We supply radio-controlled toys to a large retail chain, which reopens our prices every year.
For its next range we need a radio-controlled toy crawler excavator at 1:24 scale, with its handset.

1. Volume is 200,000 sets a year. It is a middle-priced toy and cost matters greatly: repeat pieces where you can, and use bought parts that several makers sell.
2. Six control channels, counting each direction of a powered drive as one. The child must drive forwards and back, turn on the spot and dig under power. The upper body must also go through a whole turn.
3. The tracks' footprint is at most 160 x 110 mm. Machine and handset with their cells weigh at most 700 g.
4. The bucket reaches at least 200 mm from the body's turning axis. It digs at least 5 mm below the ground the tracks stand on, drags, lifts and tips out.
5. It carries 40 g at full reach without tipping over, whichever way the body is turned.
6. It drives at 0.1 m/s or more.
7. It plays for 0.4 hours on a charge at an average 3.5 W. The supply is 3.7 V, to suit the charging lead we already buy.
8. The handset runs on AA cells (IEC R6), is at most 125 mm across and works at 10 m in the open.
9. Children will hold the arm while it runs. That must do no damage, nor may 15 N at the bucket's teeth, in the digging plane, with the body held.
10. A 20 N tug on any lead that a child can reach must do no damage.
11. It is used on floors and in dry sand. Sand must not jam the turning body or reach the electrics below it.
12. Battery compartments follow IEC 62115: opened only with a tool, with screws that stay on their covers.
13. Shoppers handle the bucket first. It must feel solid and keep its edges in gravel.

The designer's answer:

**What the brief comes down to**

1. **Three motors.** Two tracks, each with two directions, use four of the six channels. Two are left, which is one motor for the whole arm.
2. **The tipping case.** The worst case is the arm across the tracks with 40 g in the bucket. The machine then stands on the outer edge of one track's wheels, 44 mm from the middle.
3. **The strength case.** I size the arm's linkage for 20 N at the teeth, against the 15 N asked.

**Two tracks in a narrow chassis**

4. **Motors one behind the other.** A 130-size motor is 38 mm over its shaft, so two end to end need 76 mm. Even at the 110 mm limit, two 22 mm belts leave only 66 mm. The motors therefore lie across the chassis 16 mm apart, and their cases are 15.1 mm over the flats. One transfer gear bridges the extra distance on the right.
5. **Four stages of 10:32, or 105:1.** Turning on the spot needs about 0.8 × 6.4 N × 113 mm / 4 = 145 N mm. Over a 78 mm track gauge that is 1.9 N a track, or 24 N mm at the sprocket.
   - The motor's continuous 0.9 N mm gives about 60 N mm after four stages at 90% each.
   - Three stages would give 21.5 N mm, which is too little.
   - At 90 rpm, nine teeth of 9.07 mm pitch give 0.122 m/s.
6. **Common shafts.** Left and right gears turn loose on the same three 2 mm shafts. Each sprocket has its own half axle. The TPE belts are stretched on, so there is no tensioner.

**One motor that digs**

7. **A crank.** Separate motors for boom, stick and bucket would need ten channels. One crank of 7.3 mm throw rocks the boom's tail through a zinc rod. A second peg on that rod works the stick and bucket about a quarter turn later. The teeth so run round a loop: out and tipped, 10 mm into the ground, about 50 mm along it, and up with the bucket level. The child can't move the three joints separately; that is the price of six channels. The crank needs no limit switches.
8. **Ratio 629:1.** Arm and load weigh about 0.33 N m on the boom's pivot at full reach. On the 18 mm tail that is 18 N, or 0.13 N m at the crank with the rod square to it. The drive is rated at 0.14 N m, so the margin is under a tenth, before friction in the joints. The torque with friction has to be worked out round the whole loop, and the clutch's spring matched to it.
9. **A clutch.** A stalled motor could put about 1.3 N m on the crank, or 178 N on its peg. Six sloping dogs under a 6.6 N spring slip at 0.21 N m, or 29 N. Near the crank's dead centres an outside push can still load the linkage harder, so it is sized for an estimated 200 N at the crank.
10. **A hidden steel strip.** The reach rod is 1.2 mm spring steel, running between ribs 1.5 mm apart inside the boom. Its estimated load is 310 N. The 3 mm pin that it drives then sees 310 / (2 × 7.07) = 22 MPa in shear. The visible cylinders only slide along.

**A body that turns without tipping or twisting its leads**

11. **Turned by hand.** No channel is left for it. A 20 mm hollow spigot turns in the chassis, and a leaf clicks into 24 notches.
12. **A floating stop.** The stop's lug and dog each take up 32°, so a fixed dog would allow only 296°. A loose ring with 32° of play each way restores the full 360° and still saves the leads.
13. **Ballast.** Two steel plates, 79 g together, stand about 70 mm behind the turning axis. I estimate the loaded centre of mass at 41 mm from the middle. Without the plates it would be (650 × 41 + 79 × 70) / 571 = 56 mm. Tracks at the full 110 mm would move the tipping edge only to 49 mm.
14. **Sand.** A 2.5 mm collar surrounds the spigot's opening, and two drains empty the well around it. Flanges on the arm's gearbox floor the bay above. On each half axle the bearing alone would leave 0.15 mm of play and lead-ins 0.4 mm wide, which pass fine sand. A 6 mm felt ring in a groove between the chassis halves covers them: the lead-ins end 3.15 / 2 + 0.4 = 2 mm from the axle's middle, the ring 3 mm.

**Power, radio and handset**

15. **Supply.** A 14500 cell of 0.5 Ah lies under the engine cover and is unplugged for charging. With 3.5 mN m at stall and 11,000 rpm, a stalled motor takes at least 0.0035 × 1152 / 3.7 = 1.1 A, so three take 3.3 A until their fuses open. That is too much for the 3 A plug and an ordinary 0.5 Ah cell: the bridges must limit the current, or both supply plugs and the cell be rated for it; the model has neither yet.
16. **Leads.** Four go down the spigot with a loop of slack. Their 10 x 4.5 mm plug passes a 12 x 8.4 mm opening. The arm carries none.
17. **Handset.** Two rockers drive the tracks, and two push keys run the digging cycle each way. Six carbon pills in one silicone mat close the contacts. The link is at 27 MHz with wire aerials. A 2.4 GHz module would shorten the aerials, but adds a bought module at each end. A crimped sleeve inside a bush takes a tug on the handset's aerial.

**Making**

- ABS, injection-moulded: shells, chassis, wheels and keys; tougher PC/ABS for the arm's mouldings and gearbox. Walls are mostly 1.5 mm, with draft; housings part through their shaft seats or on the joint.
- Acetal, injection-moulded: gears, clutch pinion and wheel, slew retainer, detent and stop ring, for low friction. One compound gear serves nine places.
- Zinc, die-cast: bucket, crank rod, curl rod and rocker lever. The bucket's pin holes lie across the draw and are drilled.
- Steel: half axles and headed pins are cold-headed; ballast and reach rod are stamped.
- TPE belts and the silicone mat are moulded; the glazing is moulded PS and the aerial's tip PP. The clutch spring is coiled, and the two circuit boards are etched and reflowed.
- Bought: three equal motors, cells, ISO 2338 dowels (the 2 mm shafts of 24 to 48 mm are longer than the standard lists), plugs, switch, speaker, felt rings, and 2.3 mm tapping screws in two main lengths.

**Assembly and service**

1. Press pinions on motors. Press gears on half axles, slip on the felt rings, then press on the sprockets.
2. Lay axles, gear shafts, motors and side frames in the chassis bottom; screw on the motor cover.
3. Close the stick round its rods, then the boom round the stick and crank rod.
4. Fill the right gearbox half, add the boom, close it, push in the motor and pin on the bucket.
5. Screw arm, switch and board to the deck; add speaker and ballast; lead the tracks' plug down the spigot; fit the shell.
6. Fit the chassis top, stop ring, retainer and detent; plug in, close the chassis and stretch on the belts.
7. Fit the cell and engine cover. Build and close the handset.

Both battery covers open with captive screws, so charging the machine also takes a screwdriver. Screwed joints open with a screwdriver; pressed, glued and soldered ones are not meant to be opened.

**Check against the brief**

The mass of need 3, the depth of need 4, the loose load of need 5, the crank's torque and the stall current hold up the release, and so do the tests of the abuse pull, the sand and the arm's hold.

| Need | Verdict |
|---|---|
| 1 Cost | Not costed |
| 2 Channels, whole turn | Met: six channels; 360° |
| 3 Footprint | Met: 145 x 100 mm |
| 3 Mass | Missed by about 20 g: by the drawn volumes the machine has 610 g and the handset 110 g with alkaline cells, together 720 g. A lighter bucket would save most, as each gram off it also spares about 1.5 g of ballast. How thin its walls may be and still feel solid has to be worked out; the model doesn't have this bucket yet |
| 4 Reach and digging | About 230 mm and, before play in the joints, 10 mm deep estimated; to be tested |
| 5 40 g without tipping | 3 mm margin estimated, tips from about 50 g; to be tested with the load fixed in the bucket, which is tipped at full reach and would spill loose sand. For a loose load the need is missed: before release the buyer must accept a fixed one, or the bucket must get a rod of its own that holds it level out to full reach and tips it only there; the model doesn't have this rod yet |
| 6 Speed | 0.122 m/s calculated; to be tested |
| 7 Playing time | 1.85 Wh / 3.5 W = 0.53 h with the full capacity; to be tested. The voltage suits your charging lead; whether the plug does, the buyer must tell |
| 8 Handset | Met on cells and size (112 mm); range about 15 m estimated, to be tested |
| 9 Held arm, 15 N | Clutch slips; linkage sized for 20 N; to be tested |
| 10 Tug | To be tested, mainly the crimp's grip and the aerial's tip, which is only pushed on and may need glue, and then another plastic than PP, which hardly takes glue |
| 11 Sand | Half axles sealed by felt rings; the slew bearing has no seal and may need one too; all to be tested |
| 12 Covers | Captive screws provided; standard to be tested |
| 13 Bucket | Cast zinc; wear to be tested |

**Weak spots I accept, if they pass the tests and sums named here**

- A push square to the teeth's loop would yield the linkage at about 30 N. It would not stand a 70 to 90 N abuse pull. The rods may break inside the arm, but its mouldings and gearbox are of PC/ABS, which is tougher than ABS and bends rather than splinters, so that such a pull should leave no sharp edge or small part within a child's reach. This has to be tested at 90 N; the arm is dead afterwards.
- Play in the joints may reach 12 mm at the teeth. Hard ground could so use up the 10 mm of depth, and need 4 stays open: the depth left under load has to be worked out, and the bores made closer if it is below 5 mm.
- Only a felt ring on each half axle keeps fine sand from the track gears and the motors beside them. Its seal and its drag have to be tested, though the tracks have torque in hand.
- Only friction in the gears and motor holds the arm. Whether it holds 0.13 N m at the crank has to be tested; if not, the motor needs a brake, which isn't in the model yet.

design.py (build123d, millimetres) builds the pieces and their assembly, and ends with product, the parts list, where each made piece names the folder of its shop programs. Its other words: bodies: what moves as one, the first standing still; joins: how the copies of a body hold; joints: a tree, each at 0 in the pose drawn; stops: copies that meet at the end of a range; loops: pins that close a linkage; couples: gears, screws, belts and cables; followers: pushed along until they touch; rolls: how it runs on the floor; cables: drawn only; order: each copy with the way it comes from, and how far; show: about six seconds of the product at work; along: threaded on before the wire is fixed; pushed: stays until it is moved on; bends: pressed aside as the other moves; digs: goes into the ground; yearly: how many are made in a year; spec: the ratings, loads, sizes and flows of such a product; drives: what moves each axis; tools: tool points with their payload. Part 1 of 4:

FILE: design.py
"""Radio-controlled toy crawler excavator, 1:24, six channels, with its handset.

The machine faces -X. Pieces that are drawn in side view lie in XY, with Z toward the machine's left.
An outline that is given as circles (x, y, r) is wrapped round them anticlockwise; a negative r is a hollow.
"""
import functools
import math

from build123d import *


# Mouldings and their screws (tapping 2.3)
WALL = 1.5
DRAFT = 1
SHELL_DRAFT = 2
CORE_DRAFT = 0.6
LEAST_DRAFT = 0.5
PILOT, CLEARANCE, COUNTERBORE = 1.85, 2.6, 4.9
POST, TOWER, SPIGOT_STEP = 4.7, 7.4, 0.8
HEAD_SEAT = SPIGOT_STEP + 1.3
LEAD_IN, SHUT_DRAFT = 0.4, 3
PIVOT_PIN, PIVOT_SEAT, PIVOT_GRIP, PIVOT_BORE = 3, 3.02, 2.96, 3.2  # dowels ISO 2338
KNURLED_PIN, KNURLED_SEAT, KNURLED_DRILL, KNURLED_BORE = 2.5, 2.46, 2.45, 2.7

# Captive screws of the two battery covers (IEC 62115)
CAPTIVE_SCREW, CAPTIVE_NECK, CAPTIVE_HEAD, CAPTIVE_WEB = (2.5, 8), (1.8, 5), (5, 2.1), 1.2  # diameter and length of each part; the cover under the head
KEEPER, KEEPER_ROOM, INSERT = (4.4, 2.5, 0.8), 4, (3.5, 4)  # the threaded washer floats on the neck, so that the thread can leave the insert

# Gears
MODULE, PRESSURE_ANGLE, BACKLASH, SHIFT = 0.5, 20, 0.1, 0.3
PINION_TEETH, WHEEL_TEETH, CLUTCH_TEETH, CRANK_TEETH = 10, 32, 40, 48
WHEEL_WIDTH, GEAR_LENGTH, GEAR_STEP = 2.4, 6.5, 3.4
SHAFT, SHAFT_SEAT, SHAFT_BORE = 2, 2.05, 2.15
STAGE = WHEEL_TEETH / PINION_TEETH
CENTRES = MODULE * (PINION_TEETH + WHEEL_TEETH) / 2
MOTOR_D, MOTOR_FLATS, MOTOR_LENGTH, MOTOR_NOSE, MOTOR_TAIL, MOTOR_SHAFT = 20.1, 15.1, 25, 6.15, 10, 9.4  # FA-130
MOTOR_BOSS, MOTOR_OVERALL = 2.3, 38
MOTOR_RPM = 11000

# Tracks
AXLE_Z, IDLER_X, SPROCKET_X, TRACK_Y = 16, -50.5, 62.5, 39
WHEEL_R, WHEEL_HALF, SPROCKET_TEETH, TOOTH_HEIGHT = 12.3, 5, 9, 2.5  # wheels and stretched belt both have a pitch of 9.07
BELT_WIDTH, BAND_WIDTH, BAND, SHOE_HEIGHT, CLEAT, SHOES, SHOE_LENGTH, SHOE_ROOT = 22, 16, 1.4, 3.1, 0.6, 34, 6.6, 4.6
DRIVE_HOLE, BELT_STRETCH = (3.6, 5.4), 0.7  # the belt is stretched so far at each end; it is drawn as moulded
ROLLER_XS, ROLLER_Z, ROLLER_R = (-23.5, 5.5, 34.5), 28.5, 3.8
BOGIE_XS, STEP_XS = (-22.5, -3.2, 16.1, 35.4), (-8, 21.5)
FRAME_IN, FRAME_OUT, FRAME_X, FRAME_Z = 25.6, 46.5, (-33.5, 47.3), (9.5, 26)
FRAME_KEY_XS, FRAME_KEY = (-26, 23.5), (8, 5.6, 9)  # width, waist, height
BELT_PATH = [(SPROCKET_X - BELT_STRETCH, AXLE_Z, WHEEL_R), (ROLLER_XS[2], ROLLER_Z, ROLLER_R), (ROLLER_XS[0], ROLLER_Z, ROLLER_R), (IDLER_X + BELT_STRETCH, AXLE_Z, WHEEL_R)]

# Chassis
CHASSIS_X, CHASSIS_HALF, BELLY_Z, TAIL_Z, PEDESTAL_X, PEDESTAL_Z = (-35, 73), 25.5, 4.4, 33.5, 30, 45.5
CHASSIS_SCREWS = [(-27, -16), (-27, 16), (-11, -19), (-11, 19), (46.75, 0)]
AXLE, AXLE_HEAD_Y, AXLE_LENGTH = 3, 3.9, 39
AXLE_HEAD, AXLE_JOURNAL, AXLE_SEAT, SPROCKET_GAP = (6, 1.4), 4.5, 3.5, 0.5
FELT, FELT_Y = (6, AXLE + 0.04, 1.2), CHASSIS_HALF - 2.25  # outside, bore and width of the half axles' felt rings, which their grooves squeeze from 1.5
GEAR_XS = [SPROCKET_X - k * CENTRES for k in (3, 2, 1)]
GEAR_YS = [22 - k * GEAR_STEP for k in range(3)]
OUTPUT_Y, OUTPUT_WIDTH, OUTPUT_LENGTH = 12, 3.2, 6.3
TRANSFER_X = GEAR_XS[0] - MODULE * (WHEEL_TEETH - SHIFT)
LEFT_MOTOR_X, RIGHT_MOTOR_X = GEAR_XS[0] - CENTRES, TRANSFER_X - CENTRES - MODULE * SHIFT
MOTOR_BAY = (RIGHT_MOTOR_X - MOTOR_FLATS / 2 - 0.1, LEFT_MOTOR_X + MOTOR_FLATS / 2 + 0.1, MOTOR_LENGTH / 2 + 0.1)
MOTOR_COVER_SCREWS = [(-8.5, 0), (36.25, 0)]
TRACK_PLUG_AT, TRACK_PLUG = (-17, 0), (4.5, 10, 13)  # wire to wire, snapped into the motor cover

# Slew ring
SPIGOT_D, SPIGOT_Z, SPIGOT_SCREW_R, WIRE_WAY = 20, 41.4, 7.2, (12, 8.4)  # the tracks' plug passes through
RETAINER_R, RETAINER_HEIGHT, NOTCHES, SLEW = 18, 5.6, 24, 180
COLLAR_D, DOG_HALF, DOG_SLOT = 23.4, 16, (11.7, 15.6)  # half angle of the stop ring's dog and of the lug that it meets; radii of its slot
DOG_PLAY, STOP_RING_R, DOG_R = 2 * DOG_HALF, 14.2, 18.8
DETENT_SCREW, DETENT_PEG, DETENT_HEIGHT, LEAF, LEAF_HEIGHT = (-16.6, -17.2), (-20.5, -21), 3.3, 1.5, 5

# Upper body
PLINTH, PLINTH_Z, SKIRT_Z, DECK_Z = (-34, 25, -22, 22), 46.1, (55, 61), 57
BODY_HALF, BODY_DRAFT, BODY_TOP, SHOULDER_R, SKIRT = 41.5, 0.8, 97, 4.5, 0.5
TAIL_CORNER, TAIL_ARC = (68.6, 6), (-72, 150)  # x of the centre, radius
CAB_FRONT, CAB_REAR, CAB_INNER, CAB_ROOF, CAB_FRONT_R = -46.5, 11, -7.5, 123, 280
CAB_MIDDLE = (CAB_INNER - BODY_HALF) / 2
BAY_RIGHT, BAY_REAR = 24.5, 15
LOCKER_X, LOCKER_Z = (-32, -10), (59.5, 78)
DOOR_WINDOW = [(-38.8, 89, 1), (-12.3, 89.2, 1), (-11, 118.2, 1.2), (-33.3, 118.3, 1.2), (-37.4, 105, 40)]
QUARTER_WINDOW = [(-6.8, 86.8, 0.8), (3.9, 89.6, 0.8), (3.8, 106, 40), (3, 117.7, 0.8), (-5.3, 117.7, 0.8)]
KNEE_WINDOW = [(-38.4, 72.6, 1.2), (-35.5, 71.8, 1.2), (-30.6, 75.3, 1.5), (-26.6, 82, 1.5), (-12.3, 82, 1.2), (-12.3, 85.6, 1.2), (-31.3, 85.6, 1.5)]
WINDSCREEN = (12, 69.5, 113.5)  # half width, bottom, top
SKYLIGHT = (-34, -20, 11.5)
GLAZING_PEGS, GLAZING_GATE = [(-12, CAB_MIDDLE), (0, CAB_MIDDLE)], (-6, CAB_MIDDLE)
BODY_SCREWS, BODY_SCREW_Z = [(63, -32), (63, 32), (19, -33), (19, 33)], 85.8
TRAY, TRAY_Z = (34, 57, -29, 29), 88.3
CELL_D, CELL_LENGTH, CELL_X = 14.4, 52.5, 42.5  # 14500 cell with its protection board
PLUG_AT, PLUG = (53.7, -20), (5.5, 7.5, 13)  # wire to wire, snapped into the tray's floor
HOOD_PLATE, HOOD_X, HOOD_HALF, HOOD_TOP = (24, 70, -35.5, 35.5), (28, 64), 34, 104.5
HOOD_SCREW, HOOD_TAB_YS, EXHAUST_AT = (66.8, 0), (-2, 24), (52.5, -27)
BOARD, BOARD_AT, BOARD_HOLES, AERIAL_PAD = (56, 26, 1.2), (-14.5, -25.5, 62.5), (-24.5, 24.5), (-25, -10)
SOCKET_XS, SOCKET_Y, PLUG_HEIGHT = {"speaker": -17, "arm": -8.8, "tracks": 1.5, "switch": 11.8, "battery": 20}, 9.2, 8  # on the board
SUPPLY_PLUG_HEIGHT, AERIAL_CLIP = 9.8, (-27.2, 83)  # y and z of the aerial in its two forks
SMALL_PLUGS, SMALL_PLUG_HEIGHT = {"switch": (1.5, 3.5, 4.5), "speaker": (1.25, 3.2, 4.2)}, 5.6  # pitch, depth and height of the sockets: no plug fits another's
DRAINS = [(-29, -17), (-29, 17)]
SWITCH_AT, SWITCH_HOLES, SWITCH_TRAVEL = (55.5, -21, 62.8), (-7.5, 7.5), 3  # SS12F15
SPEAKER_AT, SPEAKER_D, SPEAKER_DEPTH = (41, 26.6, 73), 27, 5
BALLAST_X, BALLAST, BALLAST_PLATES = 67, (56, 30, 3), 2  # they keep the machine upright with its loaded arm slewed across the tracks

# Arm: places are measured from the boom's foot
FOOT, ARM_Y = (0.5, 88), 8.5
BOOM_HALF, BOOM_IN, PANEL = 8, 6.2, 0.5
STICK_PIVOT, LIFT_PIN, LIFT_BASE, CROWD_BASE = (-102, 110), (-44.5, 87.5), (-31, -21), (-18, 98)
BOOM = [(0, 0, 3.9), (1.2, 9, 6), (-46.5, 65, 37), (-96, 84, 30.3), (*STICK_PIVOT, 4.8), (-82, 118.3, 25), (-77, 37.5, -45), (-4.5, 9, 7.2)]
BOOM_SCREWS = [(-72, 104.5), (-36, 95.8), (-15.3, 74.5)]
BOOM_GUIDES = [((-12.5, 22), 25), ((-35, 73), 45), ((-66, 90), 70)]  # place, angle
DRUM, TRUNNION, TRUNNION_END = 13, 7, 11.8  # the foot is a drum that fills the gearbox's mouth
EAR = (4.1, 5.6)
BOLT_HEAD, LIFT_FACE, LIFT_EYE = 6.5, 10.3, 3
LIFT_Z = LIFT_FACE + 0.1 + LIFT_EYE / 2
BOOM_UP, BOOM_DOWN = -6.2, 42

# Stick: places are measured from its pivot
STICK_HALF, STICK_IN, STICK_WALL = 6, 4.3, 1.3
CROWD_PIN, CURL_BASE, ROCKER_PIVOT, BUCKET_PIVOT = (6, 30.5), (-10, 40.5), (-45, -31), (-52.5, -49.5)
ROCKER_PIN, BUCKET_PIN = (-65, -33), (-70.5, -54)
STICK_SCREWS = [(-5.2, 30.4), (-14, -14), (-47.5, -42.5)]
STICK_OUT, BUCKET_OUT = -45, -42.3
ROCKER_IN, ROCKER_PLATE, ROCKER_CAP = 6.25, 2.2, 11
ROCKER_SHAFT, ROCKER_HUB, SPLINE, ROCKER_SEAT = 5.4, 2.85, (5, 1.8), 3.7  # the spline is a cross: its diameter and the width of its arms
ROD_EYE_WIDTH, BARREL_EYE_WIDTH = 4.2, 7.8

# Coupling rods and crank
# The crank rod rocks the boom, and a peg on it works the stick and the bucket a quarter turn later. The teeth therefore run round a loop:
# out and tipped at mid height, 10 into the ground, 50 along it, and up with the bucket level.
# The linkage is sized for 20 N at the teeth, over three times the machine's weight: 310 N in the reach rod, 200 N at the crank and 165 N in the curl rod
CRANK_AT, CRANK_ARM, TAIL_ARM, PEG_ARM = (23.5, -16), (7.3, 146), (18, 249), (11.5, 87)  # arms: radius, angle
REACH_ARM, CURL_ARM, LEVER_ARM = (15, 87), (7.5, 114), (8.5, 342)
STRIP, ROD_GAP, PIN_PLAY = 1.2, 0.75, 0.12  # the reach rod runs on the middle plane, between guides that stand ROD_GAP off it
CRANK_PEG, REACH_PEG_D, CURL_PEG_D = 4.5, 4, 3
CRANK_ROD_Z, TAIL_HUB, CURL_ROD_Z = (-3.8, -0.8), 2.4, (ROD_GAP, 3)

# Cylinders: length of the barrel, place of its middle ring, length of the rod
LIFT_CYLINDER, CROWD_CYLINDER, CURL_CYLINDER = (65.5, 38.5, 57), (57, 25.5, 48), (61.5, 27.5, 48)
BARREL_D, RING_D, BORE_D, BORE_DEPTH, ROD_D = 6.3, 7.5, 3.8, 42, 3.5

# Bucket: places are measured from its pivot
BUCKET_HALF, BUCKET_WALL, BUCKET_EAR, TOOTH_WIDTH = 23.5, 1.2, (6.3, 8.3), 5
BUCKET_MOUTH, LIP, TOOTH_POINT = [(0.6, 2), (1.6, -26, 45), (16.5, -50)], (16.5, -54.1), (24.5, -54)

# Arm gearbox, from the boom's foot
BOX_IN, BOX_WIDE, BOX_X, BOX_Y = 8.2, 17.4, (17.4, 66), (-31, -1.5)
BOX_SCREWS = [(-21.5, -24.5), (0, -26.6), (61.8, -26.8)]
HUMP, MOUTH = DRUM + 0.25 + WALL, (48, 196)  # the wall round the boom's drum, and the angles between which it is open
BOX_FLOOR = (-34.6, 14.3, 15.8)  # front, rear and half width of the flanges that floor the boom's bay
BOX_FEET, BOX_FOOT_Y = [(22, 1), (-14, -1), (54, -1)], -24  # x, side
ARM_GEAR_ZS = [15.9 - k * GEAR_STEP for k in range(3)]
CLUTCH_Z, CLUTCH_FLANGE, CLUTCH_PLATE, CLUTCH_DOGS, CLUTCH_DOG_HEIGHT, CLUTCH_SLEEVE = 2.5, 13, 1.3, 6, 0.6, 4.4
CLUTCH_SPRING = (5.8, 0.55, 6.5, 10.7)  # outside, wire, fitted, free
CLUTCH_WASHER, CLUTCH_NECK = (8, 3.94, 0.3), (4, 1.1)  # a push-on washer keeps the spring loaded on the pinion's sleeve
CRANK_Z, CRANK_WEB, CRANK_JOURNAL, CRANK_END = (-8, -4), 1.8, 8, -14.6

# Handset: it lies on its back, its face toward +Z and its aerial toward +Y
RIM_R, RIM_TUBE, RIM_ENDS, POD_R, POD_FACE, POD_EDGE = 46, 8.5, (128, 412), 41, 9.5, 7.5
GRIP_SPAN, GRIP_WALL, GRIP_MIDDLE, GRIP_PEGS, GRIP_GROOVES = 79, 1.3, 177.5, (-12, 12), (-22, 0, 22)
THUMB_HOLE = (24.5, 235, 305)
ROCKER_KEY, ROCKER_KEY_Z, ROCKER_KEY_TILT = (18.5, 32.5, 43), 6.7, 4.5
DIG_KEY_D, LOWER_KEY, KEY_TOP, KEY_TRAVEL = 18.4, (12.8, 21, 240, 300), 11.3, 1
KEY_SPOTS = [(0, 0), (0, -16.5), (-22, 12.5), (-22, -12.5), (22, 12.5), (22, -12.5)]
LAMP_AT, AERIAL_D = (0, 13.7), 2.6
SENDER_AERIAL, SENDER_SUPPLY, SIDE_PLUG = (0, 31), (-13, 23.5), (9.6, 5.9, 4.8)  # the aerial's pad; the pins of the socket, and its size with the plug
PILL, OVERTRAVEL = (3, 0.5), 0.4  # a key goes so far on after its contact has closed
DOME, DOME_HEAD, DOME_ROOF, DOME_WEB, AIR_CHANNEL = 8, 4.8, 2.2, 0.5, (1.2, 0.3)  # the web rises at 45 degrees, so that it folds
HANDSET_SCREWS = (30, 150, 232, 308)  # angles on the rim
SENDER_Z, SENDER_SCREWS, MAT, DOME_TOP, DOME_PRELOAD = (0.3, 1.5), [(-12.6, 7.4), (12.6, 7.4)], 0.8, 5.3, 0.2
AA_BAY, AA_FLOOR, AA_RIM, AA_YS = (-27.5, 27.5, -12, 18), -4.5, -19.2, (-4.4, 10.4)  # two cells, IEC R6
DOOR_SCREWS, DOOR_SCREW_Z = [(0, 24), (0, -18)], -17.2
HANDSET_AT, HANDSET_TURN = (-104, 110), -29

# Plane geometry

def polar(r, angle, about=(0, 0)):
    return about[0] + r * math.cos(math.radians(angle)), about[1] + r * math.sin(math.radians(angle))


def bearing(a, b):
    return math.degrees(math.atan2(b[1] - a[1], b[0] - a[0]))


def plus(a, b):
    return a[0] + b[0], a[1] + b[1]


def minus(a, b):
    return a[0] - b[0], a[1] - b[1]


CLUTCH_AT = polar(MODULE * (PINION_TEETH + CRANK_TEETH) / 2, 6, CRANK_AT)
FIRST_AT = polar(MODULE * (PINION_TEETH + CLUTCH_TEETH) / 2, -29, CLUTCH_AT)
SECOND_AT, ARM_MOTOR_AT = polar(CENTRES, 52, FIRST_AT), polar(CENTRES, 187, FIRST_AT)
TAIL_PIN, CRANK_PIN = polar(*TAIL_ARM), polar(*CRANK_ARM, CRANK_AT)
REACH_PEG = polar(*PEG_ARM, TAIL_PIN)
REACH_PIN, LEVER_PEG = polar(*REACH_ARM), polar(*LEVER_ARM, ROCKER_PIVOT)  # on the stick
CURL_PEG = polar(*CURL_ARM, REACH_PIN)
STICK = [(*BUCKET_PIVOT, 4.4), (-2.4, -6.6, 3.3), (0, 0, 4.4), (3.7, 12, 2), (-2.6, 33, 2), (-7, 33.3, 2), (-46.8, -12.4, -10), (*ROCKER_PIVOT, 8.5), (-55.9, -38.4, -4)]


# Sketches

def course(corners, closed=True):
    """Straight lines through corners (x, y) or (x, y, radius)."""
    points, edges, ends = [Vector(*c[:2]) for c in corners], [], []
    for k, (corner, p) in enumerate(zip(corners, points)):
        if len(corner) > 2 and corner[2]:
            u, v = (points[k - 1] - p).normalized(), (points[(k + 1) % len(points)] - p).normalized()
            half = math.radians(u.get_angle(v)) / 2
            run, rise = corner[2] / math.tan(half), corner[2] / math.sin(half) - corner[2]
            ends.append((p + u * run, p + (u + v).normalized() * rise, p + v * run))
        else:
            ends.append((p,))
    for k, end in enumerate(ends):
        if len(end) > 1:
            edges.append(Edge.make_three_point_arc(*end))
        if closed or k + 1 < len(ends):
            edges.append(Edge.make_line(end[-1], ends[(k + 1) % len(ends)][0]))
    return Wire(edges)


def polygon(corners):
    return Face(course(corners))


def rect(x0, x1, y0, y1, r=0):
    return polygon([(x0, y0, r), (x1, y0, r), (x1, y1, r), (x0, y1, r)])


def patch(at, length, width, r=0):
    return rect(at[0] - length / 2, at[0] + length / 2, at[1] - width / 2, at[1] + width / 2, r)


def disc(d, at=(0, 0)):
    return Face(Wire.make_circle(d / 2, Plane((*at[:2], 0))))


def ring(outer, inner, at=(0, 0)):
    return Face(disc(outer, at).outer_wire(), [disc(inner, at).outer_wire()])


def hexagon(flats, at=(0, 0), angle=0):
    return polygon([polar(flats / math.sqrt(3), angle + 60 * k, at) for k in range(6)])


def wrap(circles, grow=0):
    """The outline that a belt takes round circles (x, y, r), grown all round."""
    circles = [(x, y, r + grow) for x, y, r in circles]
    normals = [bearing(a, b) - math.degrees(math.acos((a[2] - b[2]) / math.dist(a[:2], b[:2]))) for a, b in zip(circles, circles[1:] + circles[:1])]
    edges = []
    for k, c in enumerate(circles):
        start, end, following = normals[k - 1], normals[k], circles[(k + 1) % len(circles)]
        sweep = (end - start) % 360 - 360 * (c[2] < 0)
        if c[2]:
            edges.append(Edge.make_three_point_arc(*(polar(c[2], start + sweep * part, c) for part in (0, 0.5, 1))))
        edges.append(Edge.make_line(polar(c[2], end, c), polar(following[2], end, following)))
    return Face(Wire(edges))


def slot(a, b, width, end_width=None):
    return wrap([(*a, width / 2), (*b, (end_width or width) / 2)])


def ribbon(corners, width):
    return Face(course(corners, closed=False).offset_2d(width / 2))


def grown(sketch, by):
    return Face(sketch.outer_wire().offset_2d(by))


def sector(r0, r1, a0, a1, about=(0, 0)):
    outer, inner = ([polar(r, a, about) for a in (a0, (a0 + a1) / 2, a1)] for r in (r1, r0))
    return Face(Wire([Edge.make_three_point_arc(*outer), Edge.make_line(outer[2], inner[2]), Edge.make_three_point_arc(*inner[::-1]), Edge.make_line(inner[0], outer[0])]))


def flatted(d, flats, at=(0, 0), angle=0):
    """A circle with two flats, which run along angle."""
    return (Pos(*at) * Rot(0, 0, angle) * (disc(d) & patch((0, 0), 2 * d, flats))).face()


def cross(d, arm, angle=0):
    """A spline of four teeth."""
    return (Rot(0, 0, angle) * (disc(d) & (patch((0, 0), 2 * d, arm) + patch((0, 0), arm, 2 * d)))).face()


def gear(teeth, shift):
    """Involute teeth, one of them on +X."""
    angle, pitch = math.radians(PRESSURE_ANGLE), MODULE * teeth / 2
    base, root, tip = pitch * math.cos(angle), pitch + MODULE * (shift - 1.25), pitch + MODULE * (shift + 1 - 0.15 * (shift > 0))
    thickness = MODULE * (math.pi / 2 + 2 * shift * math.tan(angle)) - BACKLASH / 2

    def half(r):
        roll = math.acos(min(base / r, 1))
        return math.degrees(thickness / (2 * pitch) + math.tan(angle) - angle - math.tan(roll) + roll)

    low, edges = max(base, root), []
    for middle in (360 * k / teeth for k in range(teeth)):
        rising, falling = ([polar(r, middle + way * half(r)) for r in (low, (low + tip) / 2, tip)] for way in (-1, 1))
        edges += [Edge.make_three_point_arc(*rising), Edge.make_line(rising[2], falling[2]), Edge.make_three_point_arc(*falling[::-1])]
        gap = (falling[0], polar(root, middle + 180 / teeth), polar(low, middle + 360 / teeth - half(low)))
        edges.append(Edge.make_three_point_arc(*gap) if low > root else Edge.make_line(gap[0], gap[2]))
    return Face(Wire(edges))


# Features

def prism(sketch, z0, z1, draft=0, on=Plane.XY):
    """The sketch, laid at z0 and extruded to z1; it narrows toward z1 by the draft."""
    solid = Solid.extrude(Pos(0, 0, z0) * sketch.face(), (0, 0, z1 - z0))
    if draft:
        sides = [face for face in solid.faces() if abs(face.normal_at().Z) < 0.5]
        solid = solid.draft(sides, Plane((0, 0, z0), z_dir=(0, 0, z1 - z0)), draft)
    return on.location * solid


def pad(sketches, z0, z1, draft=0, on=Plane.XY, mode=Mode.ADD):
    add([prism(sketch, z0, z1, draft, on) for sketch in (sketches if isinstance(sketches, list) else [sketches])], mode=mode)


def pocket(sketches, z0, z1, draft=0, on=Plane.XY):
    pad(sketches, z0, z1, draft, on, Mode.SUBTRACT)


def turned(profile, axis=Axis.Z):
    """A body of revolution from corners (r, z), or (x, r) about X."""
    return Solid.revolve(Plane.XZ.location * polygon(profile), 360, axis)


def pilot_holes(places, mouth, floor):
    pocket([disc(PILOT, at) for at in places], mouth, floor, LEAST_DRAFT)


def peg(d, at, root, tip, draft=0):
    """A pin with a lead-in."""
    shoulder = tip - math.copysign(LEAD_IN, tip - root)
    pad(disc(d, at), root, shoulder, draft)
    pad(disc(d - 2 * abs(shoulder - root) * math.tan(math.radians(draft)), at), shoulder, tip, 35)


def bore(d, at, mouth, floor, draft=0, grip=0):
    """A hole with a lead-in; with a grip, it is straight only so far from its floor."""
    if grip:
        press_seat(d, mouth, floor, grip, at)
    else:
        pocket(disc(d, at), mouth, floor, draft)
    pocket(disc(d + 2 * LEAD_IN, at), mouth, mouth + math.copysign(LEAD_IN + 0.1, floor - mouth), 45)


def guide_ribs(sketches, tip, root):
    """Ribs whose tapered crests lead a part in between them."""
    shoulder = tip + math.copysign(0.8, root - tip)
    pad(sketches, shoulder, root, -LEAST_DRAFT)
    pad(sketches, shoulder, tip, 20)


def press_seat(d, mouth, floor, grip, at=(0, 0)):
    """A hole that is straight where it grips, and opens toward its mouth."""
    waist = floor + math.copysign(grip, mouth - floor)
    pocket(disc(d, at), floor, waist)
    pocket(disc(d + 0.04, at), waist, mouth, -LEAST_DRAFT)


def screw_posts(places, tip, root, depth):
    """Posts with pilot holes, from their tips to the wall that carries them."""
    way = math.copysign(1, root - tip)
    pad([disc(POST, at) for at in places], tip, root + 0.2 * way, -CORE_DRAFT)
    pilot_holes(places, tip, tip + depth * way)


def screw_towers(places, tip, root, outside):
    """Counterbored towers whose tips take the posts of the other half."""
    way = math.copysign(1, root - tip)
    pad([disc(TOWER, at) for at in places], tip, root + 0.2 * way, -CORE_DRAFT)
    pocket([disc(COUNTERBORE, at) for at in places], tip + HEAD_SEAT * way, outside + way, -CORE_DRAFT)
    pocket([disc(POST + 0.2, at) for at in places], tip, tip + SPIGOT_STEP * way)
    pocket([disc(CLEARANCE, at) for at in places], tip, tip + HEAD_SEAT * way)


def insert_seats(places, mouth, way):
    """Room for a captive screw's keeper, and beyond it the hole of the insert."""
    floor = mouth + way * KEEPER_ROOM
    pocket([disc(KEEPER[0] + 0.2, at) for at in places], floor, mouth, -LEAST_DRAFT)
    pocket([disc(INSERT[0], at) for at in places], floor, floor + way * (INSERT[1] + 0.3))


ACROSS = Plane.XZ  # sketches in (x, z); their depth runs toward the left
ALONG = Plane.YZ  # sketches in (y, z); their depth is x


# Boom

BOOM_EAR = [(*CROWD_BASE, 4.3), (-29, 94, 1), (-14.5, 78, 1)]
BOOM_FORK = polygon([(-112, 120), (-112, 96), (-94, 88), (-88.6, 101), (-90.2, 120)])
BOOM_TAIL = slot((0, 0), TAIL_PIN, 20, 8.4)


@functools.cache
def boom_form():
    with BuildPart() as form:
        pad(wrap(BOOM, 0.2), 0, BOOM_HALF, SHELL_DRAFT)
        pad((disc(2 * DRUM) & rect(-DRUM - 1, DRUM - 0.5, -DRUM - 1, DRUM + 1)).face(), 0, BOOM_HALF, CORE_DRAFT)  # the flat keeps the gate's stub clear of the gearbox
    return form.part.solid()


def boom_half(left):
    with BuildPart() as half:
        add(boom_form())
        pad(wrap(BOOM_EAR), *EAR, DRAFT)
        pocket(wrap(BOOM, 0.2 - WALL), 0, BOOM_IN, SHELL_DRAFT)
        pocket(BOOM_FORK, 0, BOOM_IN, SHUT_DRAFT)
        # The drum is open only inside the gearbox; the reach rod rises through a slit behind the fork
        pocket(disc(2 * (DRUM - WALL)), 0, BOOM_IN, CORE_DRAFT)
        pocket(polygon([(0, 0), *(polar(22, angle) for angle in (205, 280, 362))]), 0, BOOM_IN, SHUT_DRAFT)
        pocket(rect(-92, -80, 108, 120), 0, ROD_GAP, SHUT_DRAFT)
        behind_nose = polygon([(-81, 116), (-81.8, 107), (-88.5, 107.6, 2), (-91.3, 103.8, 3), (-90, 100.3, 2), (-87, 99, 1), (-88.6, 90), (-60, HUMP + 1), (20, HUMP + 1), (20, 116)])
        pocket((wrap(BOOM, -1.6) & behind_nose).face(), BOOM_HALF, BOOM_HALF - PANEL)
        face = BOOM_HALF - PANEL
        pad(ribbon([(-40, 87.7), (-22.5, 87.5, 17), (-16, 52)], 2), face, face + 0.65, 35)
        pad(slot((-16, 52), (-9.9, 18), 3), face, face + 0.7, 35)
        lamp = (-33, 70.5)
        pad([disc(11.4, lamp), patch(plus(lamp, (-1.5, 4.2)), 5, 4, 0.5)], face, face + 0.4)
        pad([ring(11.4, 9.6, lamp), ring(7.8, 6.2, lamp), ring(4.6, 3, lamp), disc(1.4, lamp)], face + 0.4, face + 0.9)
        pad(disc(10.6, LIFT_PIN), face, face + 1.2)
        pad(disc(7, LIFT_PIN), face, LIFT_FACE)
        pad(disc(5.4, LIFT_PIN), BOOM_IN, 4.2, DRAFT)
        press_seat(KNURLED_SEAT, LIFT_FACE, 4.2, 4, LIFT_PIN)
        pad(hexagon(BOLT_HEAD, STICK_PIVOT, 50), BOOM_HALF, BOOM_HALF + 2.5, DRAFT)
        pad(hexagon(BOLT_HEAD, CROWD_BASE, 30), EAR[1], BOOM_HALF, DRAFT)
        bore(PIVOT_SEAT, STICK_PIVOT, BOOM_IN, 9.1)
        bore(PIVOT_SEAT, CROWD_BASE, EAR[0], 6.1)
        # The trunnion, and the tail that the crank rod rocks
        pad(BOOM_TAIL, BOOM_IN, BOOM_HALF, DRAFT)
        peg(TRUNNION, (0, 0), BOOM_HALF, TRUNNION_END, LEAST_DRAFT)
        pocket(disc(TRUNNION - 2 * WALL), BOOM_IN, TRUNNION_END - WALL, DRAFT)
        hub = 0.15 + (TAIL_HUB if left else -CRANK_ROD_Z[0])
        pad(disc(7.4, TAIL_PIN), BOOM_IN, hub, DRAFT)
        bore(PIVOT_SEAT, TAIL_PIN, hub, 7.05)
        # Ribs keep the reach rod in its plane
        inside = wrap(BOOM, -0.6)
        pad([(slot(polar(-22, angle, at), polar(22, angle, at), 1.2) & inside).face() for at, angle in BOOM_GUIDES], BOOM_IN, ROD_GAP, LEAST_DRAFT)
        if left:
            pad((slot(BOOM_SCREWS[2], polar(5, 15, BOOM_SCREWS[2]), 4.2) & inside).face(), 0, BOOM_IN + 0.2, -LEAST_DRAFT)
            screw_posts(BOOM_SCREWS, -SPIGOT_STEP, BOOM_IN, 7.2)
        else:
            screw_towers(BOOM_SCREWS, 0, BOOM_IN, BOOM_HALF)
    return half.part


def make_boom_left():
    return boom_half(True)


def make_boom_right():
    return mirror(boom_half(False), Plane.XY)


# Stick

STICK_CLAMPS, STICK_WELD = [(-25.6, -14.5), (-24.4, -17.9), (-29, -19.3)], [(-47.6, -36.6), (-39.6, -42.4)]
STICK_TAIL = [(*CURL_BASE, 4.2), (-18.6, 31.5, -6), (-12, 21, 2), (1.5, 15, 2), (*CROWD_PIN, 4.7), (-12.5, 19, 25)]


@functools.cache
def stick_form():
    return prism(wrap(STICK, 0.1), 0, STICK_HALF, SHELL_DRAFT)


def stick_half(left):
    face = STICK_HALF - PANEL
    with BuildPart() as half:
        add(stick_form())
        pad(wrap(STICK_TAIL), EAR[0], face - 0.1, DRAFT)
        pad((wrap(STICK, 0.2) & wrap(STICK_TAIL)).face(), EAR[0], 0, LEAST_DRAFT)
        pocket(wrap(STICK, 0.1 - STICK_WALL), 0, STICK_IN, SHELL_DRAFT)
        pocket(rect(-3, 10, -6, 21), 0, ROD_GAP, SHUT_DRAFT)  # slit for the reach rod
        behind_nose = polygon([(-58, -27), (-34, -48), (-4, -9), (-7, 1), (-3, 6), (12, 4), (12, 40), (-30, 40)])
        pocket((wrap(STICK, -1.4) & behind_nose).face(), STICK_HALF, face)
        doubler = polygon([(-7.2, 32.6, 0.8), (-2.8, 32.4, 0.8), (3.4, 12, 1), (3, 6), (-4, 7.5), (-8.6, 1), (-8, -3), (-14.5, -18, 4), (-26.5, -13.5, 7), (-23.6, 3.6)])
        pad(doubler, face, face + 0.25)
        pad(ribbon([(-7.5, -2), (-14.5, -19, 6), (-22.5, -17.4, 6), (-27.8, -12.4, 2), (-41, -36.5)], 1.1), face, STICK_HALF - 0.05)
        pad(ribbon([(-6.3, -4.5), (-13, -20.4, 7), (-21.8, -20.2, 6), (-27, -16, 1.5), (-29, -19.3)], 1.1), face, STICK_HALF - 0.05)
        pad([slot((-26, -2.5), (-14, -18.2), 1.1), slot((-43, -36.6), (-40, -38.8), 1.1)], face, STICK_HALF)
        pad([disc(1.9, at) for at in STICK_CLAMPS], face, STICK_HALF + 0.1)
        pad(slot(*STICK_WELD, 1.1), face, STICK_HALF + 0.15)
        pad([hexagon(BOLT_HEAD, CROWD_PIN, 0), hexagon(BOLT_HEAD, CURL_BASE, 55)], face - 0.1, BOOM_HALF, DRAFT)
        pad(disc(5.6, CROWD_PIN), EAR[0], FORK_HALF, DRAFT)
        bore(PIVOT_SEAT, CROWD_PIN, FORK_HALF, 6.1)
        bore(PIVOT_SEAT, CURL_BASE, EAR[0], 6.1)
        # Bosses of the pivots and of the reach rod's pin
        pad([disc(6.4), disc(6.4, REACH_PIN), slot((-2, 0), plus(REACH_PIN, (-2, 0)), 1.2)], STICK_IN, ROD_GAP, LEAST_DRAFT)
        pad(disc(ROCKER_SHAFT + 3, ROCKER_PIVOT), STICK_IN, ROCKER_HUB + 0.15, DRAFT)
        pad(disc(6.8, BUCKET_PIVOT), STICK_IN, STICK_IN - 2.5, DRAFT)
        bore(PIVOT_SEAT, REACH_PIN, ROD_GAP, 5.05, grip=3)
        bore(ROCKER_SHAFT + PIN_PLAY, ROCKER_PIVOT, ROCKER_HUB + 0.15, STICK_HALF, LEAST_DRAFT)
        bore(PIVOT_PIN + PIN_PLAY, (0, 0), STICK_HALF, ROD_GAP, grip=3)
        bore(KNURLED_PIN + PIN_PLAY, BUCKET_PIVOT, STICK_HALF, 0)
        if left:
            screw_posts(STICK_SCREWS, -SPIGOT_STEP, STICK_IN, 5.2)
        else:
            tail, _, nose = STICK_SCREWS
            webs = (rect(-15, 5, tail[1] - 1, 40), slot(polar(-9, -35, nose), polar(9, -35, nose), 4.4))
            pad([(wrap(STICK, -0.6) & web).face() for web in webs], 0, STICK_IN + 0.2, -LEAST_DRAFT)
            screw_towers(STICK_SCREWS, 0, STICK_IN, STICK_HALF)
    return half.part


def make_stick_left():
    return stick_half(True)


def make_stick_right():
    return mirror(stick_half(False), Plane.XY)


def make_reach_rod():
    """Runs inside the boom, from the crank rod's peg to the stick; its tip works the curl rod."""
    pin, tip = plus(STICK_PIVOT, REACH_PIN), plus(STICK_PIVOT, CURL_PEG)
    with BuildPart() as rod:
        back = [(-2.4, -5), (-1.6, 8, 25), (-23, 66, 40), (-33, 86, 26), (-84, 103.6, 20), (-96.6, 114, 6), (-97.7, 126, 8), (-101.6, 133)]
        belly = [(-107.2, 131), (-105.5, 119, 8), (-99.7, 111.6, 4), (-97.5, 101.5, 14), (-41, 73.6, 42), (-9.2, 7.6, 15), (-8.9, -5.3)]
        pad([polygon(back + belly), disc(7.8, REACH_PEG), disc(7.2, pin), disc(6.8, tip)], 0, STRIP)
        pocket([disc(d + 0.1, at) for d, at in ((REACH_PEG_D, REACH_PEG), (PIVOT_PIN, pin), (CURL_PEG_D, tip))], 0, STRIP)
    return rod.part


def make_curl_rod():
    """Runs inside the stick, from the reach rod's tip to the rocker lever."""
    (low, high), far = CURL_ROD_Z, (math.dist(CURL_PEG, LEVER_PEG), 0)
    with BuildPart() as rod:
        pad(slot((0, 0), far, 4.6), low, high, SHELL_DRAFT)
        pad([disc(6), disc(6, far)], low, STICK_IN - 0.2, SHELL_DRAFT)
        peg(CURL_PEG_D, (0, 0), low, -2, DRAFT)
        bore(CURL_PEG_D + PIN_PLAY, far, low, STICK_IN, DRAFT)
    return rod.part


LEVER_FACE = ROD_GAP - 0.15


def make_rocker_lever():
    """The shaft of the two rockers, with the lever that the curl rod pushes."""
    tip, spline = polar(*LEVER_ARM), cross(*SPLINE, bearing(ROCKER_PIVOT, ROCKER_PIN))
    with BuildPart() as lever:
        pad(slot((0, 0), tip, 6.4, 5.2), LEVER_FACE, LEVER_FACE - 3, SHELL_DRAFT)
        for way in (1, -1):
            pad(disc(ROCKER_SHAFT + 1.4), LEVER_FACE, way * ROCKER_HUB, SHELL_DRAFT)
            pad(disc(ROCKER_SHAFT), way * ROCKER_HUB, way * ROCKER_IN, LEAST_DRAFT)
            pad(spline, way * ROCKER_IN, way * (ROCKER_IN + ROCKER_SEAT - 0.1), DRAFT)
        peg(CURL_PEG_D, tip, LEVER_FACE, STICK_IN - 0.3, DRAFT)
    return lever.part


def make_rocker():
    pin = (math.dist(ROCKER_PIVOT, ROCKER_PIN), 0)
    with BuildPart() as rocker:
        pad([slot((0, 0), pin, 8.2, 7.8), disc(9.6)], 0, ROCKER_PLATE, DRAFT)
        pad([disc(7.6), disc(6.8, pin)], ROCKER_PLATE, ROCKER_CAP - ROCKER_IN, DRAFT)
        chamfer(rocker.faces().filter_by(Plane.XY).group_by(Axis.Z)[-1].edges(), 0.4)
        pocket(cross(*(size - 0.05 for size in SPLINE)), 0, ROCKER_SEAT, DRAFT)
        pocket(cross(*(size + 0.5 for size in SPLINE)), 0, LEAD_IN, 35)
        bore(PIVOT_GRIP, pin, 0, 3)
    return rocker.part


LINK_LENGTH = math.dist(ROCKER_PIN, BUCKET_PIN)
LINK_FORK, FORK_HALF = 4.6, ROD_EYE_WIDTH / 2 + 0.15


def make_bucket_link():
    eye, outside = (LINK_LENGTH, 0), STICK_HALF + 0.1
    with BuildPart() as link:
        for way in (1, -1):
            pad(slot((0, 0), eye, 7, 5), 0, way * 4.6, DRAFT)
            pad(slot((LINK_FORK + 3.8, 0), eye, 7.2, 5.8), 0, way * 1.4, DRAFT)  # the rib down its middle
            pad([disc(7.4), disc(6, eye)], 0, way * outside, DRAFT)
            pocket(slot((7.6, 0), (LINK_LENGTH - 5.2, 0), 3.4, 2.6), way * 4.6, way * 0.8, DRAFT)
            pocket([disc(PIVOT_PIN + PIN_PLAY), disc(KNURLED_PIN + PIN_PLAY, eye)], 0, way * outside, -LEAST_DRAFT)
        pocket(rect(-5, LINK_FORK, -5, 5), -FORK_HALF, FORK_HALF)
    return link.part


# Bucket

def bucket_section(inset):
    """The bucket's side view, run on past its mouth."""
    return wrap([(30, -4.6, 2), (-8.3, -8.2, 1.8), (-15.6, -14.2, -1.8), (-18.9, -27, 10.5), (-2.2, -26.8, 27), (30, -52.7, 2)], -inset)


def bucket_plan(half):
    """The width of the bucket, which narrows toward its back."""
    lean = math.tan(math.radians(DRAFT))
    return prism(polygon([(x, way * (half + (x - 16) * lean)) for x, way in ((-35, -1), (35, -1), (35, 1), (-35, 1))]), -20, 70, on=ACROSS)


def beyond_mouth():
    return prism(polygon([(BUCKET_MOUTH[0][0], 90), *BUCKET_MOUTH, (LIP[0], -90), (90, -90), (90, 90)]), -90, 90)


def bucket_room():
    return prism(bucket_section(BUCKET_WALL), -30, 30) & bucket_plan(BUCKET_HALF - 0.4 - BUCKET_WALL)


def make_bucket(drilled=True):
    pin = minus(BUCKET_PIN, BUCKET_PIVOT)
    with BuildPart() as bucket:
        add(prism(bucket_section(0), -30, 30) & bucket_plan(BUCKET_HALF))
        behind_cheek = polygon([(-17, -10), (-17, -18.6), (-7, -19.5, 14), (5.4, -56), (-35, -56), (-35, -10)])
        add(prism(behind_cheek, -30, 30) - bucket_plan(BUCKET_HALF - 0.4), mode=Mode.SUBTRACT)
        add(beyond_mouth(), mode=Mode.SUBTRACT)
        ear = wrap([(0, 1, 5.3), (-17.6, -4, 5.2), (-21.8, -21, 1), (-1.6, -6.4, 1)])
        lean, (inner, outer) = 23 * math.tan(math.radians(0.5)), BUCKET_EAR
        for way in (1, -1):
            taper = polygon([(x, way * z) for x, z in ((-23, inner + lean), (0, inner), (6, inner + 0.1), (6, outer - 0.1), (0, outer), (-23, outer - lean))])
            add(prism(ear, -10, 10) & prism(taper, -10, 25, on=ACROSS))
        add(bucket_room(), mode=Mode.SUBTRACT)
        # Grooves between the wear strips
        groove = (polygon([(-35, -60), (17, -60), (17, -30), (-17.5, -30), (-17.5, -15.5), (-35, -15.5)]) - bucket_section(0.35)).faces().sort_by(SortBy.AREA)[-1]
        for z in (-14.4, -4.8, 4.8, 14.4):
            pocket(groove, z - 0.45, z + 0.45)
        tooth = polygon([(-12.5, -51.3), (-12.5, -51), (19, -51.7, 3), plus(TOOTH_POINT, (0, 0.7)), TOOTH_POINT, LIP, (0, -53.4)])
        for z in (-20, -10, 0, 10, 20):
            add(prism(tooth, -30, 30) & prism(patch((-53, z), 10, TOOTH_WIDTH + 0.6), -13, 25, CORE_DRAFT, on=ALONG))
        cutter = polygon([(10.5, -53.9), LIP, TOOTH_POINT, plus(TOOTH_POINT, (0, 0.7)), (21.5, -51.3, 3), (16.5, -49.4), (10.5, -50.4)])
        for way in (1, -1):
            plan = polygon([(x, way * (BUCKET_HALF + z)) for x, z in ((10, -1.5), (25, -1.2), (25, 0.3), (LIP[0], 0.5), (10, 0.35))])
            add(prism(cutter, -30, 30) & prism(plan, 45, 60, on=ACROSS))
        if drilled:
            pocket([disc(KNURLED_DRILL), disc(KNURLED_DRILL, pin)], -10, 10)
    return bucket.part


BUCKET_PIN_SIZE = (4.2, 1, 17)  # head, its height, shank
HEX_PIN_SIZE = (4.5, 1.6, 9)


def make_bucket_pin():
    head, height, length = BUCKET_PIN_SIZE
    r = KNURLED_PIN / 2
    with BuildPart() as pin:
        add(turned([(0, -length), (r - 0.3, -length), (r, 0.3 - length), (r, 0), (head / 2, 0), (head / 2, height, 0.5), (0, height)]))
    return pin.part


def make_hex_pin():
    flats, height, length = HEX_PIN_SIZE
    r = KNURLED_PIN / 2
    with BuildPart() as pin:
        add(turned([(0, -length), (r - 0.3, -length), (r, 0.3 - length), (r, 0), (0, 0)]))
        pad(hexagon(flats), 0, height)
    return pin.part


# Cylinders, which only slide along with the arm: the eye stands at the origin and the cylinder runs along X

def barrel(sizes, eye_width, start):
    length, middle, _ = sizes
    r, rim, floor = BARREL_D / 2, RING_D / 2, length - BORE_DEPTH
    with BuildPart() as tube:
        add(turned([(start, 0), (start, rim - 0.3), (start + 1.5, rim - 0.3), (start + 1.5, r), (middle - 1.1, r), (middle - 1.1, rim, 0.4), (middle + 1.1, rim, 0.4), (middle + 1.1, r),
                    (length - 6, r), (length - 6, rim, 0.4), (length - 4, rim, 0.4), (length - 4, r + 0.15), (length, r + 0.15, 0.4), (length, 0)], Axis.X))
        for way in (1, -1):
            pad(disc(7.6), 0, way * eye_width / 2, DRAFT)
        pad(rect(0, start + 0.5, -2, 2), -1.4, 1.4)
        pad([patch((x, 0), 1.4, RING_D + 1.2, 0.3) for x in (middle, length - 5)], -0.8, 0.8)  # ports
        pocket(disc(PIVOT_BORE if eye_width > LIFT_EYE else KNURLED_BORE), -eye_width, eye_width)
        pocket(disc(BORE_D), length, floor, on=ALONG)
        pocket(slot((start + 3, 0), (floor - 3, 0), 3.2), -r - 1, r - 1.7, DRAFT)  # cored out on the far side
    return tube.part


def make_lift_barrel():
    return barrel(LIFT_CYLINDER, LIFT_EYE, 5.6)


def make_crowd_barrel():
    return barrel(CROWD_CYLINDER, BARREL_EYE_WIDTH, 5)


def make_curl_barrel():
    return barrel(CURL_CYLINDER, BARREL_EYE_WIDTH, 5)


def piston_rod(length, eye_width, bore):
    r = ROD_D / 2
    with BuildPart() as rod:
        add(turned([(2, 0), (2, 1.3), (4.4, r), (length - 0.5, r), (length, r - 0.5), (length, 0)], Axis.X))
        for way in (1, -1):
            pad(disc(6.4), 0, way * eye_width / 2, DRAFT)
        pocket(disc(bore), -eye_width, eye_width)
    return rod.part


def make_lift_rod():
    return piston_rod(LIFT_CYLINDER[2], LIFT_EYE, KNURLED_BORE)


def make_arm_rod():
    return piston_rod(CROWD_CYLINDER[2], ROD_EYE_WIDTH, PIVOT_BORE)


# Gears and motors

def make_compound_gear():
    with BuildPart() as wheel:
        pad(gear(WHEEL_TEETH, -SHIFT), 0, -WHEEL_WIDTH)
        pad(gear(PINION_TEETH, SHIFT), -WHEEL_WIDTH, -GEAR_LENGTH)
        pocket(ring(12.4, 5), 0, -0.9)
        pocket(disc(SHAFT_BORE), 0, -GEAR_LENGTH)
    return wheel.part


def make_transfer_gear():
    with BuildPart() as wheel:
        pad(gear(WHEEL_TEETH, 0), 0, -WHEEL_WIDTH)
        pad(disc(4.6), -WHEEL_WIDTH, -4.3)
        pocket(ring(12.4, 5), 0, -0.9)
        pocket(disc(SHAFT_BORE), 0, -4.3)
    return wheel.part


def make_axle_gear():
    with BuildPart() as wheel:
        pad(gear(WHEEL_TEETH, -SHIFT), 0, -OUTPUT_WIDTH)
        pad(disc(7), -OUTPUT_WIDTH, -OUTPUT_LENGTH, DRAFT)
        pocket(ring(12.2, 7), 0, -1.5)
        pocket(disc(AXLE_SEAT - 0.07), 0, -OUTPUT_LENGTH)
    return wheel.part


PINION_LENGTH = 4.3


def make_motor_pinion():
    with BuildPart() as pinion:
        pad(gear(PINION_TEETH, SHIFT), 0, PINION_LENGTH)
        pocket(disc(SHAFT - 0.06), 0, PINION_LENGTH)
    return pinion.part


MOTOR_TAGS = [(8, -1.8), (8, 1.8)]


def make_motor_case():
    with BuildPart() as case:
        pad(flatted(MOTOR_D, MOTOR_FLATS), 0, -MOTOR_LENGTH)
        pad(disc(MOTOR_NOSE), 0, 1.6)
        pad([disc(MOTOR_TAIL), *(patch(at, 0.4, 1.6) for at in MOTOR_TAGS)], -MOTOR_LENGTH, -MOTOR_LENGTH - MOTOR_BOSS)
        pocket(disc(SHAFT + 0.06), 1.6, -MOTOR_LENGTH - MOTOR_BOSS)
        pocket(disc(13.4), -3.8, -19.2)
    return case.part


def make_motor_rotor():
    with BuildPart() as rotor:
        pad(disc(SHAFT), MOTOR_SHAFT, MOTOR_SHAFT - MOTOR_OVERALL)
        pad(disc(12.8), -4, -19)
    return rotor.part


def axle_shank():
    """The gear passes over the thin end and stops on the journal; the sprocket stops on the tip."""
    r, seat, journal = AXLE / 2, AXLE_SEAT / 2, AXLE_JOURNAL / 2
    outer, inner = AXLE_HEAD_Y - OUTPUT_Y, AXLE_HEAD_Y + OUTPUT_LENGTH - OUTPUT_Y
    return [(0, -AXLE_LENGTH), (r - LEAD_IN, -AXLE_LENGTH), (r, LEAD_IN - AXLE_LENGTH), (r, outer - 0.8), (seat, outer), (seat, inner), (journal, inner), (journal, 0)]


def make_half_axle():
    head, height = AXLE_HEAD
    with BuildPart() as axle:
        add(turned([*axle_shank(), (head / 2, 0), (head / 2, height, 0.4), (0, height)]))
    return axle.part


# Tracks

def belt_stations():
    """Place and outward direction of each shoe on the belt's inner face, and of the gap behind it."""
    line = wrap(BELT_PATH, BAND / 2).outer_wire()
    stations = []
    for k in range(2 * SHOES):
        u = (k - 0.5) / (2 * SHOES) % 1
        at, along = line.position_at(u), line.tangent_at(u)
        outward = bearing((0, 0), (along.Y, -along.X))
        stations.append((polar(-BAND / 2, outward, (at.X, at.Y)), outward))
    return stations[::2], stations[1::2]


def make_track_belt():
    shoes, gaps = belt_stations()
    half, root = SHOE_LENGTH / 2, SHOE_ROOT / 2
    with BuildPart() as shoe:
        top = SHOE_HEIGHT + CLEAT
        pad(polygon([(0.25, -root), (BAND + 0.7, -half), (top, -half), (top, 0.9 - half), (SHOE_HEIGHT, 1.1 - half), (SHOE_HEIGHT, half - 1.1), (top, half - 0.9), (top, half), (BAND + 0.7, half), (0.25, root)]), -BELT_WIDTH / 2, BELT_WIDTH / 2)
        pad([disc(1.7, (0, z)) for z in (-7, 0, 7)], SHOE_HEIGHT, SHOE_HEIGHT + 0.45, on=ALONG)
    hole = prism(patch((0, 0), *DRIVE_HOLE), -1, BAND + 1, on=ALONG)
    with BuildPart() as belt:
        pad(Face(wrap(BELT_PATH, BAND).outer_wire(), [wrap(BELT_PATH).outer_wire()]), -BAND_WIDTH / 2, BAND_WIDTH / 2)
        add([Pos(*at) * Rot(0, 0, angle) * hole for at, angle in gaps], mode=Mode.SUBTRACT)
        add([Pos(*at) * Rot(0, 0, angle) * shoe.part.solid() for at, angle in shoes])
    return belt.part


def wheel_phase(x):
    """The turn that puts a tooth of the wheel at x into a hole of the belt."""
    return max(belt_stations()[1], key=lambda gap: gap[0][0] * math.copysign(1, x))[1]

def track_wheel(driven):
    rim, face = WHEEL_R, WHEEL_HALF
    with BuildPart() as wheel:
        for way in (1, -1):
            pad(disc(2 * rim), 0, way * WHEEL_HALF, DRAFT)
        tooth = polygon([(rim - 0.6, -1.3), (rim + 1, -1.2), (rim + TOOTH_HEIGHT, -0.6), (rim + TOOTH_HEIGHT, 0.6), (rim + 1, 1.2), (rim - 0.6, 1.3)])
        pad([Rot(0, 0, 360 * k / SPROCKET_TEETH) * tooth for k in range(SPROCKET_TEETH)], -2.2, 2.2)
        pocket(disc(2 * (rim - WALL)), -WHEEL_HALF, face - 2, DRAFT)
        pocket(disc(21.4), face, face - 0.6)
        scallops = [circle for k in range(10) for circle in ((*polar(8.6, 36 * k), 1.3), (*polar(13.1, 36 * k + 18), -4))]
        pad(Face(wrap(scallops).outer_wire(), [wrap(scallops, -1).outer_wire()]), face - 0.6, face + 0.1)
        pad(disc(13), face - 0.6, face + 0.3)
        pad([disc(1.3, polar(5.3, 45 * k)) for k in range(8)], face + 0.3, face + 0.8)
        if driven:
            hub = CHASSIS_HALF + SPROCKET_GAP - TRACK_Y
            pad(disc(5.8), hub, face - 1.8, -CORE_DRAFT)
            pad(disc(8), face + 0.3, face + 1.6)
            pocket(disc(6.2), face + 1.6, face + 1.1)
            press_seat(AXLE - 0.045, hub, AXLE_HEAD_Y + AXLE_LENGTH - TRACK_Y, 8)
        else:
            pad(disc(7.8), -WHEEL_HALF, face - 1.8, -CORE_DRAFT)
            pocket(disc(POST + 0.3), face + 1, -WHEEL_HALF, -LEAST_DRAFT)
            pocket(disc(7), face + 0.3, face - 0.8)
    return wheel.part


def make_sprocket():
    return track_wheel(True)


def make_idler():
    return track_wheel(False)


IDLER_POST_TOP = TRACK_Y + WHEEL_HALF - 0.6
KEY_WAIST, KEY_END = CHASSIS_HALF - WALL - 0.1, CHASSIS_HALF - WALL - 1.5


def side_frame():
    (x0, x1), (z0, z1), arm = FRAME_X, FRAME_Z, TRACK_Y - WHEEL_HALF - 0.2
    beam = polygon([(x0, z0), (x1, z0, 1), (x1, z1, 1), (x0, z1)])
    bogies = [slot((x - 5.1, 6.9), (x + 5.1, 6.9), 6.2) for x in BOGIE_XS]
    with BuildPart() as frame:
        pad(beam, FRAME_IN, FRAME_OUT, CORE_DRAFT)
        pad(polygon([(x0 + 1, z0 + 0.5), (x0 + 1, z1 - 1), (IDLER_X - 7, z1 - 1, 1.5), (IDLER_X - 7, z0 - 0.8, 1.5), (x0 - 3, z0 - 0.8)]), FRAME_IN, arm, DRAFT)
        pad([disc(2 * ROLLER_R, (x, ROLLER_Z)) for x in ROLLER_XS] + [rect(x - 5.5, x + 5.5, z1 - 1, 30.6, 0.6) for x in STEP_XS] + bogies, FRAME_IN, FRAME_OUT - 1, CORE_DRAFT)
        pad(polygon([(-40.3, 27.7), (-35, 24.6), (x0 + 2.5, 24.6), (x0 + 2.5, 27.2), (-35.5, 29.2)]), FRAME_IN, FRAME_OUT - 3, CORE_DRAFT)
        pad(polygon([(x0 + 1, 5.5), (x0 + 1, z1 - 0.5), (x0 - 3, z1 - 0.5), (x0 - 1.2, AXLE_Z, 20), (x0 - 3, 5.5)]), FRAME_IN, FRAME_OUT - 1.5, CORE_DRAFT)
        # The face: pod, sill, pads, groove, steps, rollers
        with BuildPart(mode=Mode.PRIVATE) as pod:
            pad(rect(-25.5, 39.5, 13.5, 23.4, 4), FRAME_OUT - 0.5, FRAME_OUT + 2.6)
            fillet(pod.faces().sort_by(Axis.Z)[-1].edges(), 2.5)
        add(pod.part)
        pad(rect(x0 + 0.6, x1 - 0.6, z0 + 0.4, 12.6), FRAME_OUT, FRAME_OUT + 0.6)
        pad([rect(x - 4.6, x + 4.6, 23.5, z1 + 0.7) for x in ROLLER_XS], FRAME_IN, FRAME_OUT + 0.5, CORE_DRAFT)
        pocket(rect(42.2, 44.4, 13.4, z1 - 1.4), FRAME_OUT, FRAME_OUT - 0.5)
        pocket([rect(x - 3.8, x + 3.8, 27, 29.4) for x in STEP_XS] + [ring(4.6, 2.2, (ROLLER_XS[1], ROLLER_Z + 0.3))], FRAME_OUT - 1, FRAME_OUT - 1.5)
        pad([ring(4.2, 2, (x + way * 5, 6.7)) for x in BOGIE_XS for way in (1, -1)] + [patch((x + way * 1.3, 7), 1, 3.6) for x in BOGIE_XS for way in (1, -1)], FRAME_OUT - 1, FRAME_OUT - 0.4)
        # Cored out from the inside
        pocket(rect(x0 + 0.5, x1 - WALL, z0 + WALL, z1 - WALL), FRAME_IN, FRAME_OUT - WALL, CORE_DRAFT)
        pocket([rect(-21, FRAME_KEY_XS[1] - 4.6, 15.4, 21.5, 2), rect(FRAME_KEY_XS[1] + 4.6, 37.5, 15.4, 21.5, 2)], FRAME_OUT - WALL, FRAME_OUT + 1)
        pocket([disc(4.8, (x, ROLLER_Z)) for x in ROLLER_XS] + [rect(x - 4.1, x + 4.1, z1 + 0.1, 29.3) for x in STEP_XS] + [slot((x - 5.1, 7.1), (x + 5.1, 7.1), 3.8) for x in BOGIE_XS], FRAME_IN, FRAME_OUT - 2.6, CORE_DRAFT)
        pocket([rect(a, b, 14.6, z1 - 2.5) for a, b in ((-56, -53.6), (-52.4, -44.4), (-43.2, -34.6))] + [rect(-56, -34.6, 10.2, 13.3)], FRAME_IN, arm - WALL, DRAFT)
        pad(disc(POST + 0.1, (IDLER_X, AXLE_Z)), IDLER_POST_TOP, arm - 0.2, -LEAST_DRAFT)
        pilot_holes([(IDLER_X, AXLE_Z)], IDLER_POST_TOP, arm + 0.9)
        # Two keys whose waists lie between the chassis halves
        width, waist, height = FRAME_KEY
        pad([patch((x, AXLE_Z), width, height) for x in FRAME_KEY_XS], KEY_END, FRAME_OUT - WALL + 0.2, -LEAST_DRAFT)
        pocket([patch((x, AXLE_Z), waist - 2.4, height - 2.6) for x in FRAME_KEY_XS], KEY_END, FRAME_OUT - WALL, LEAST_DRAFT)
        pocket([patch((x + way * (waist / 2 + 1), AXLE_Z), 2, height + 2) for x in FRAME_KEY_XS for way in (1, -1)], KEY_WAIST, FRAME_IN)
    return frame.part


def make_side_frame_left():
    return side_frame()


def make_side_frame_right():
    return mirror(side_frame(), Plane.XY)


# Chassis

def chassis_plan(inset=0, rear=CHASSIS_X[1]):
    half, front = CHASSIS_HALF - inset, CHASSIS_X[0] + inset
    return polygon([(front, -half, 4 - inset), (rear - inset, -half, 2.5 - inset), (rear - inset, half, 2.5 - inset), (front, half, 4 - inset)])


def seat(x, d, y0, y1):
    """A round seat across the chassis, on its parting."""
    return prism(disc(d, (x, AXLE_Z)), -y0, -y1, on=ACROSS)


def flared_seat(x, d, y0, y1):
    """The same, with a lead-in at the parting of each half."""
    r, depth = d / 2, LEAD_IN + 0.4
    flare = polygon([(x + way * reach, AXLE_Z + way * rise) for way in (1, -1) for reach, rise in ((r + LEAD_IN - depth, -depth), (r + LEAD_IN, 0), (r + LEAD_IN - depth, depth))])
    return [seat(x, d, y0, y1), prism(flare, -y0, -y1, on=ACROSS)]


def shaft_seats():
    inside = CHASSIS_HALF - WALL + 0.1
    return flared_seat(TRANSFER_X, SHAFT_SEAT, 15.7, inside) + [cut for x in GEAR_XS for cut in flared_seat(x, SHAFT_SEAT, -inside, inside)]
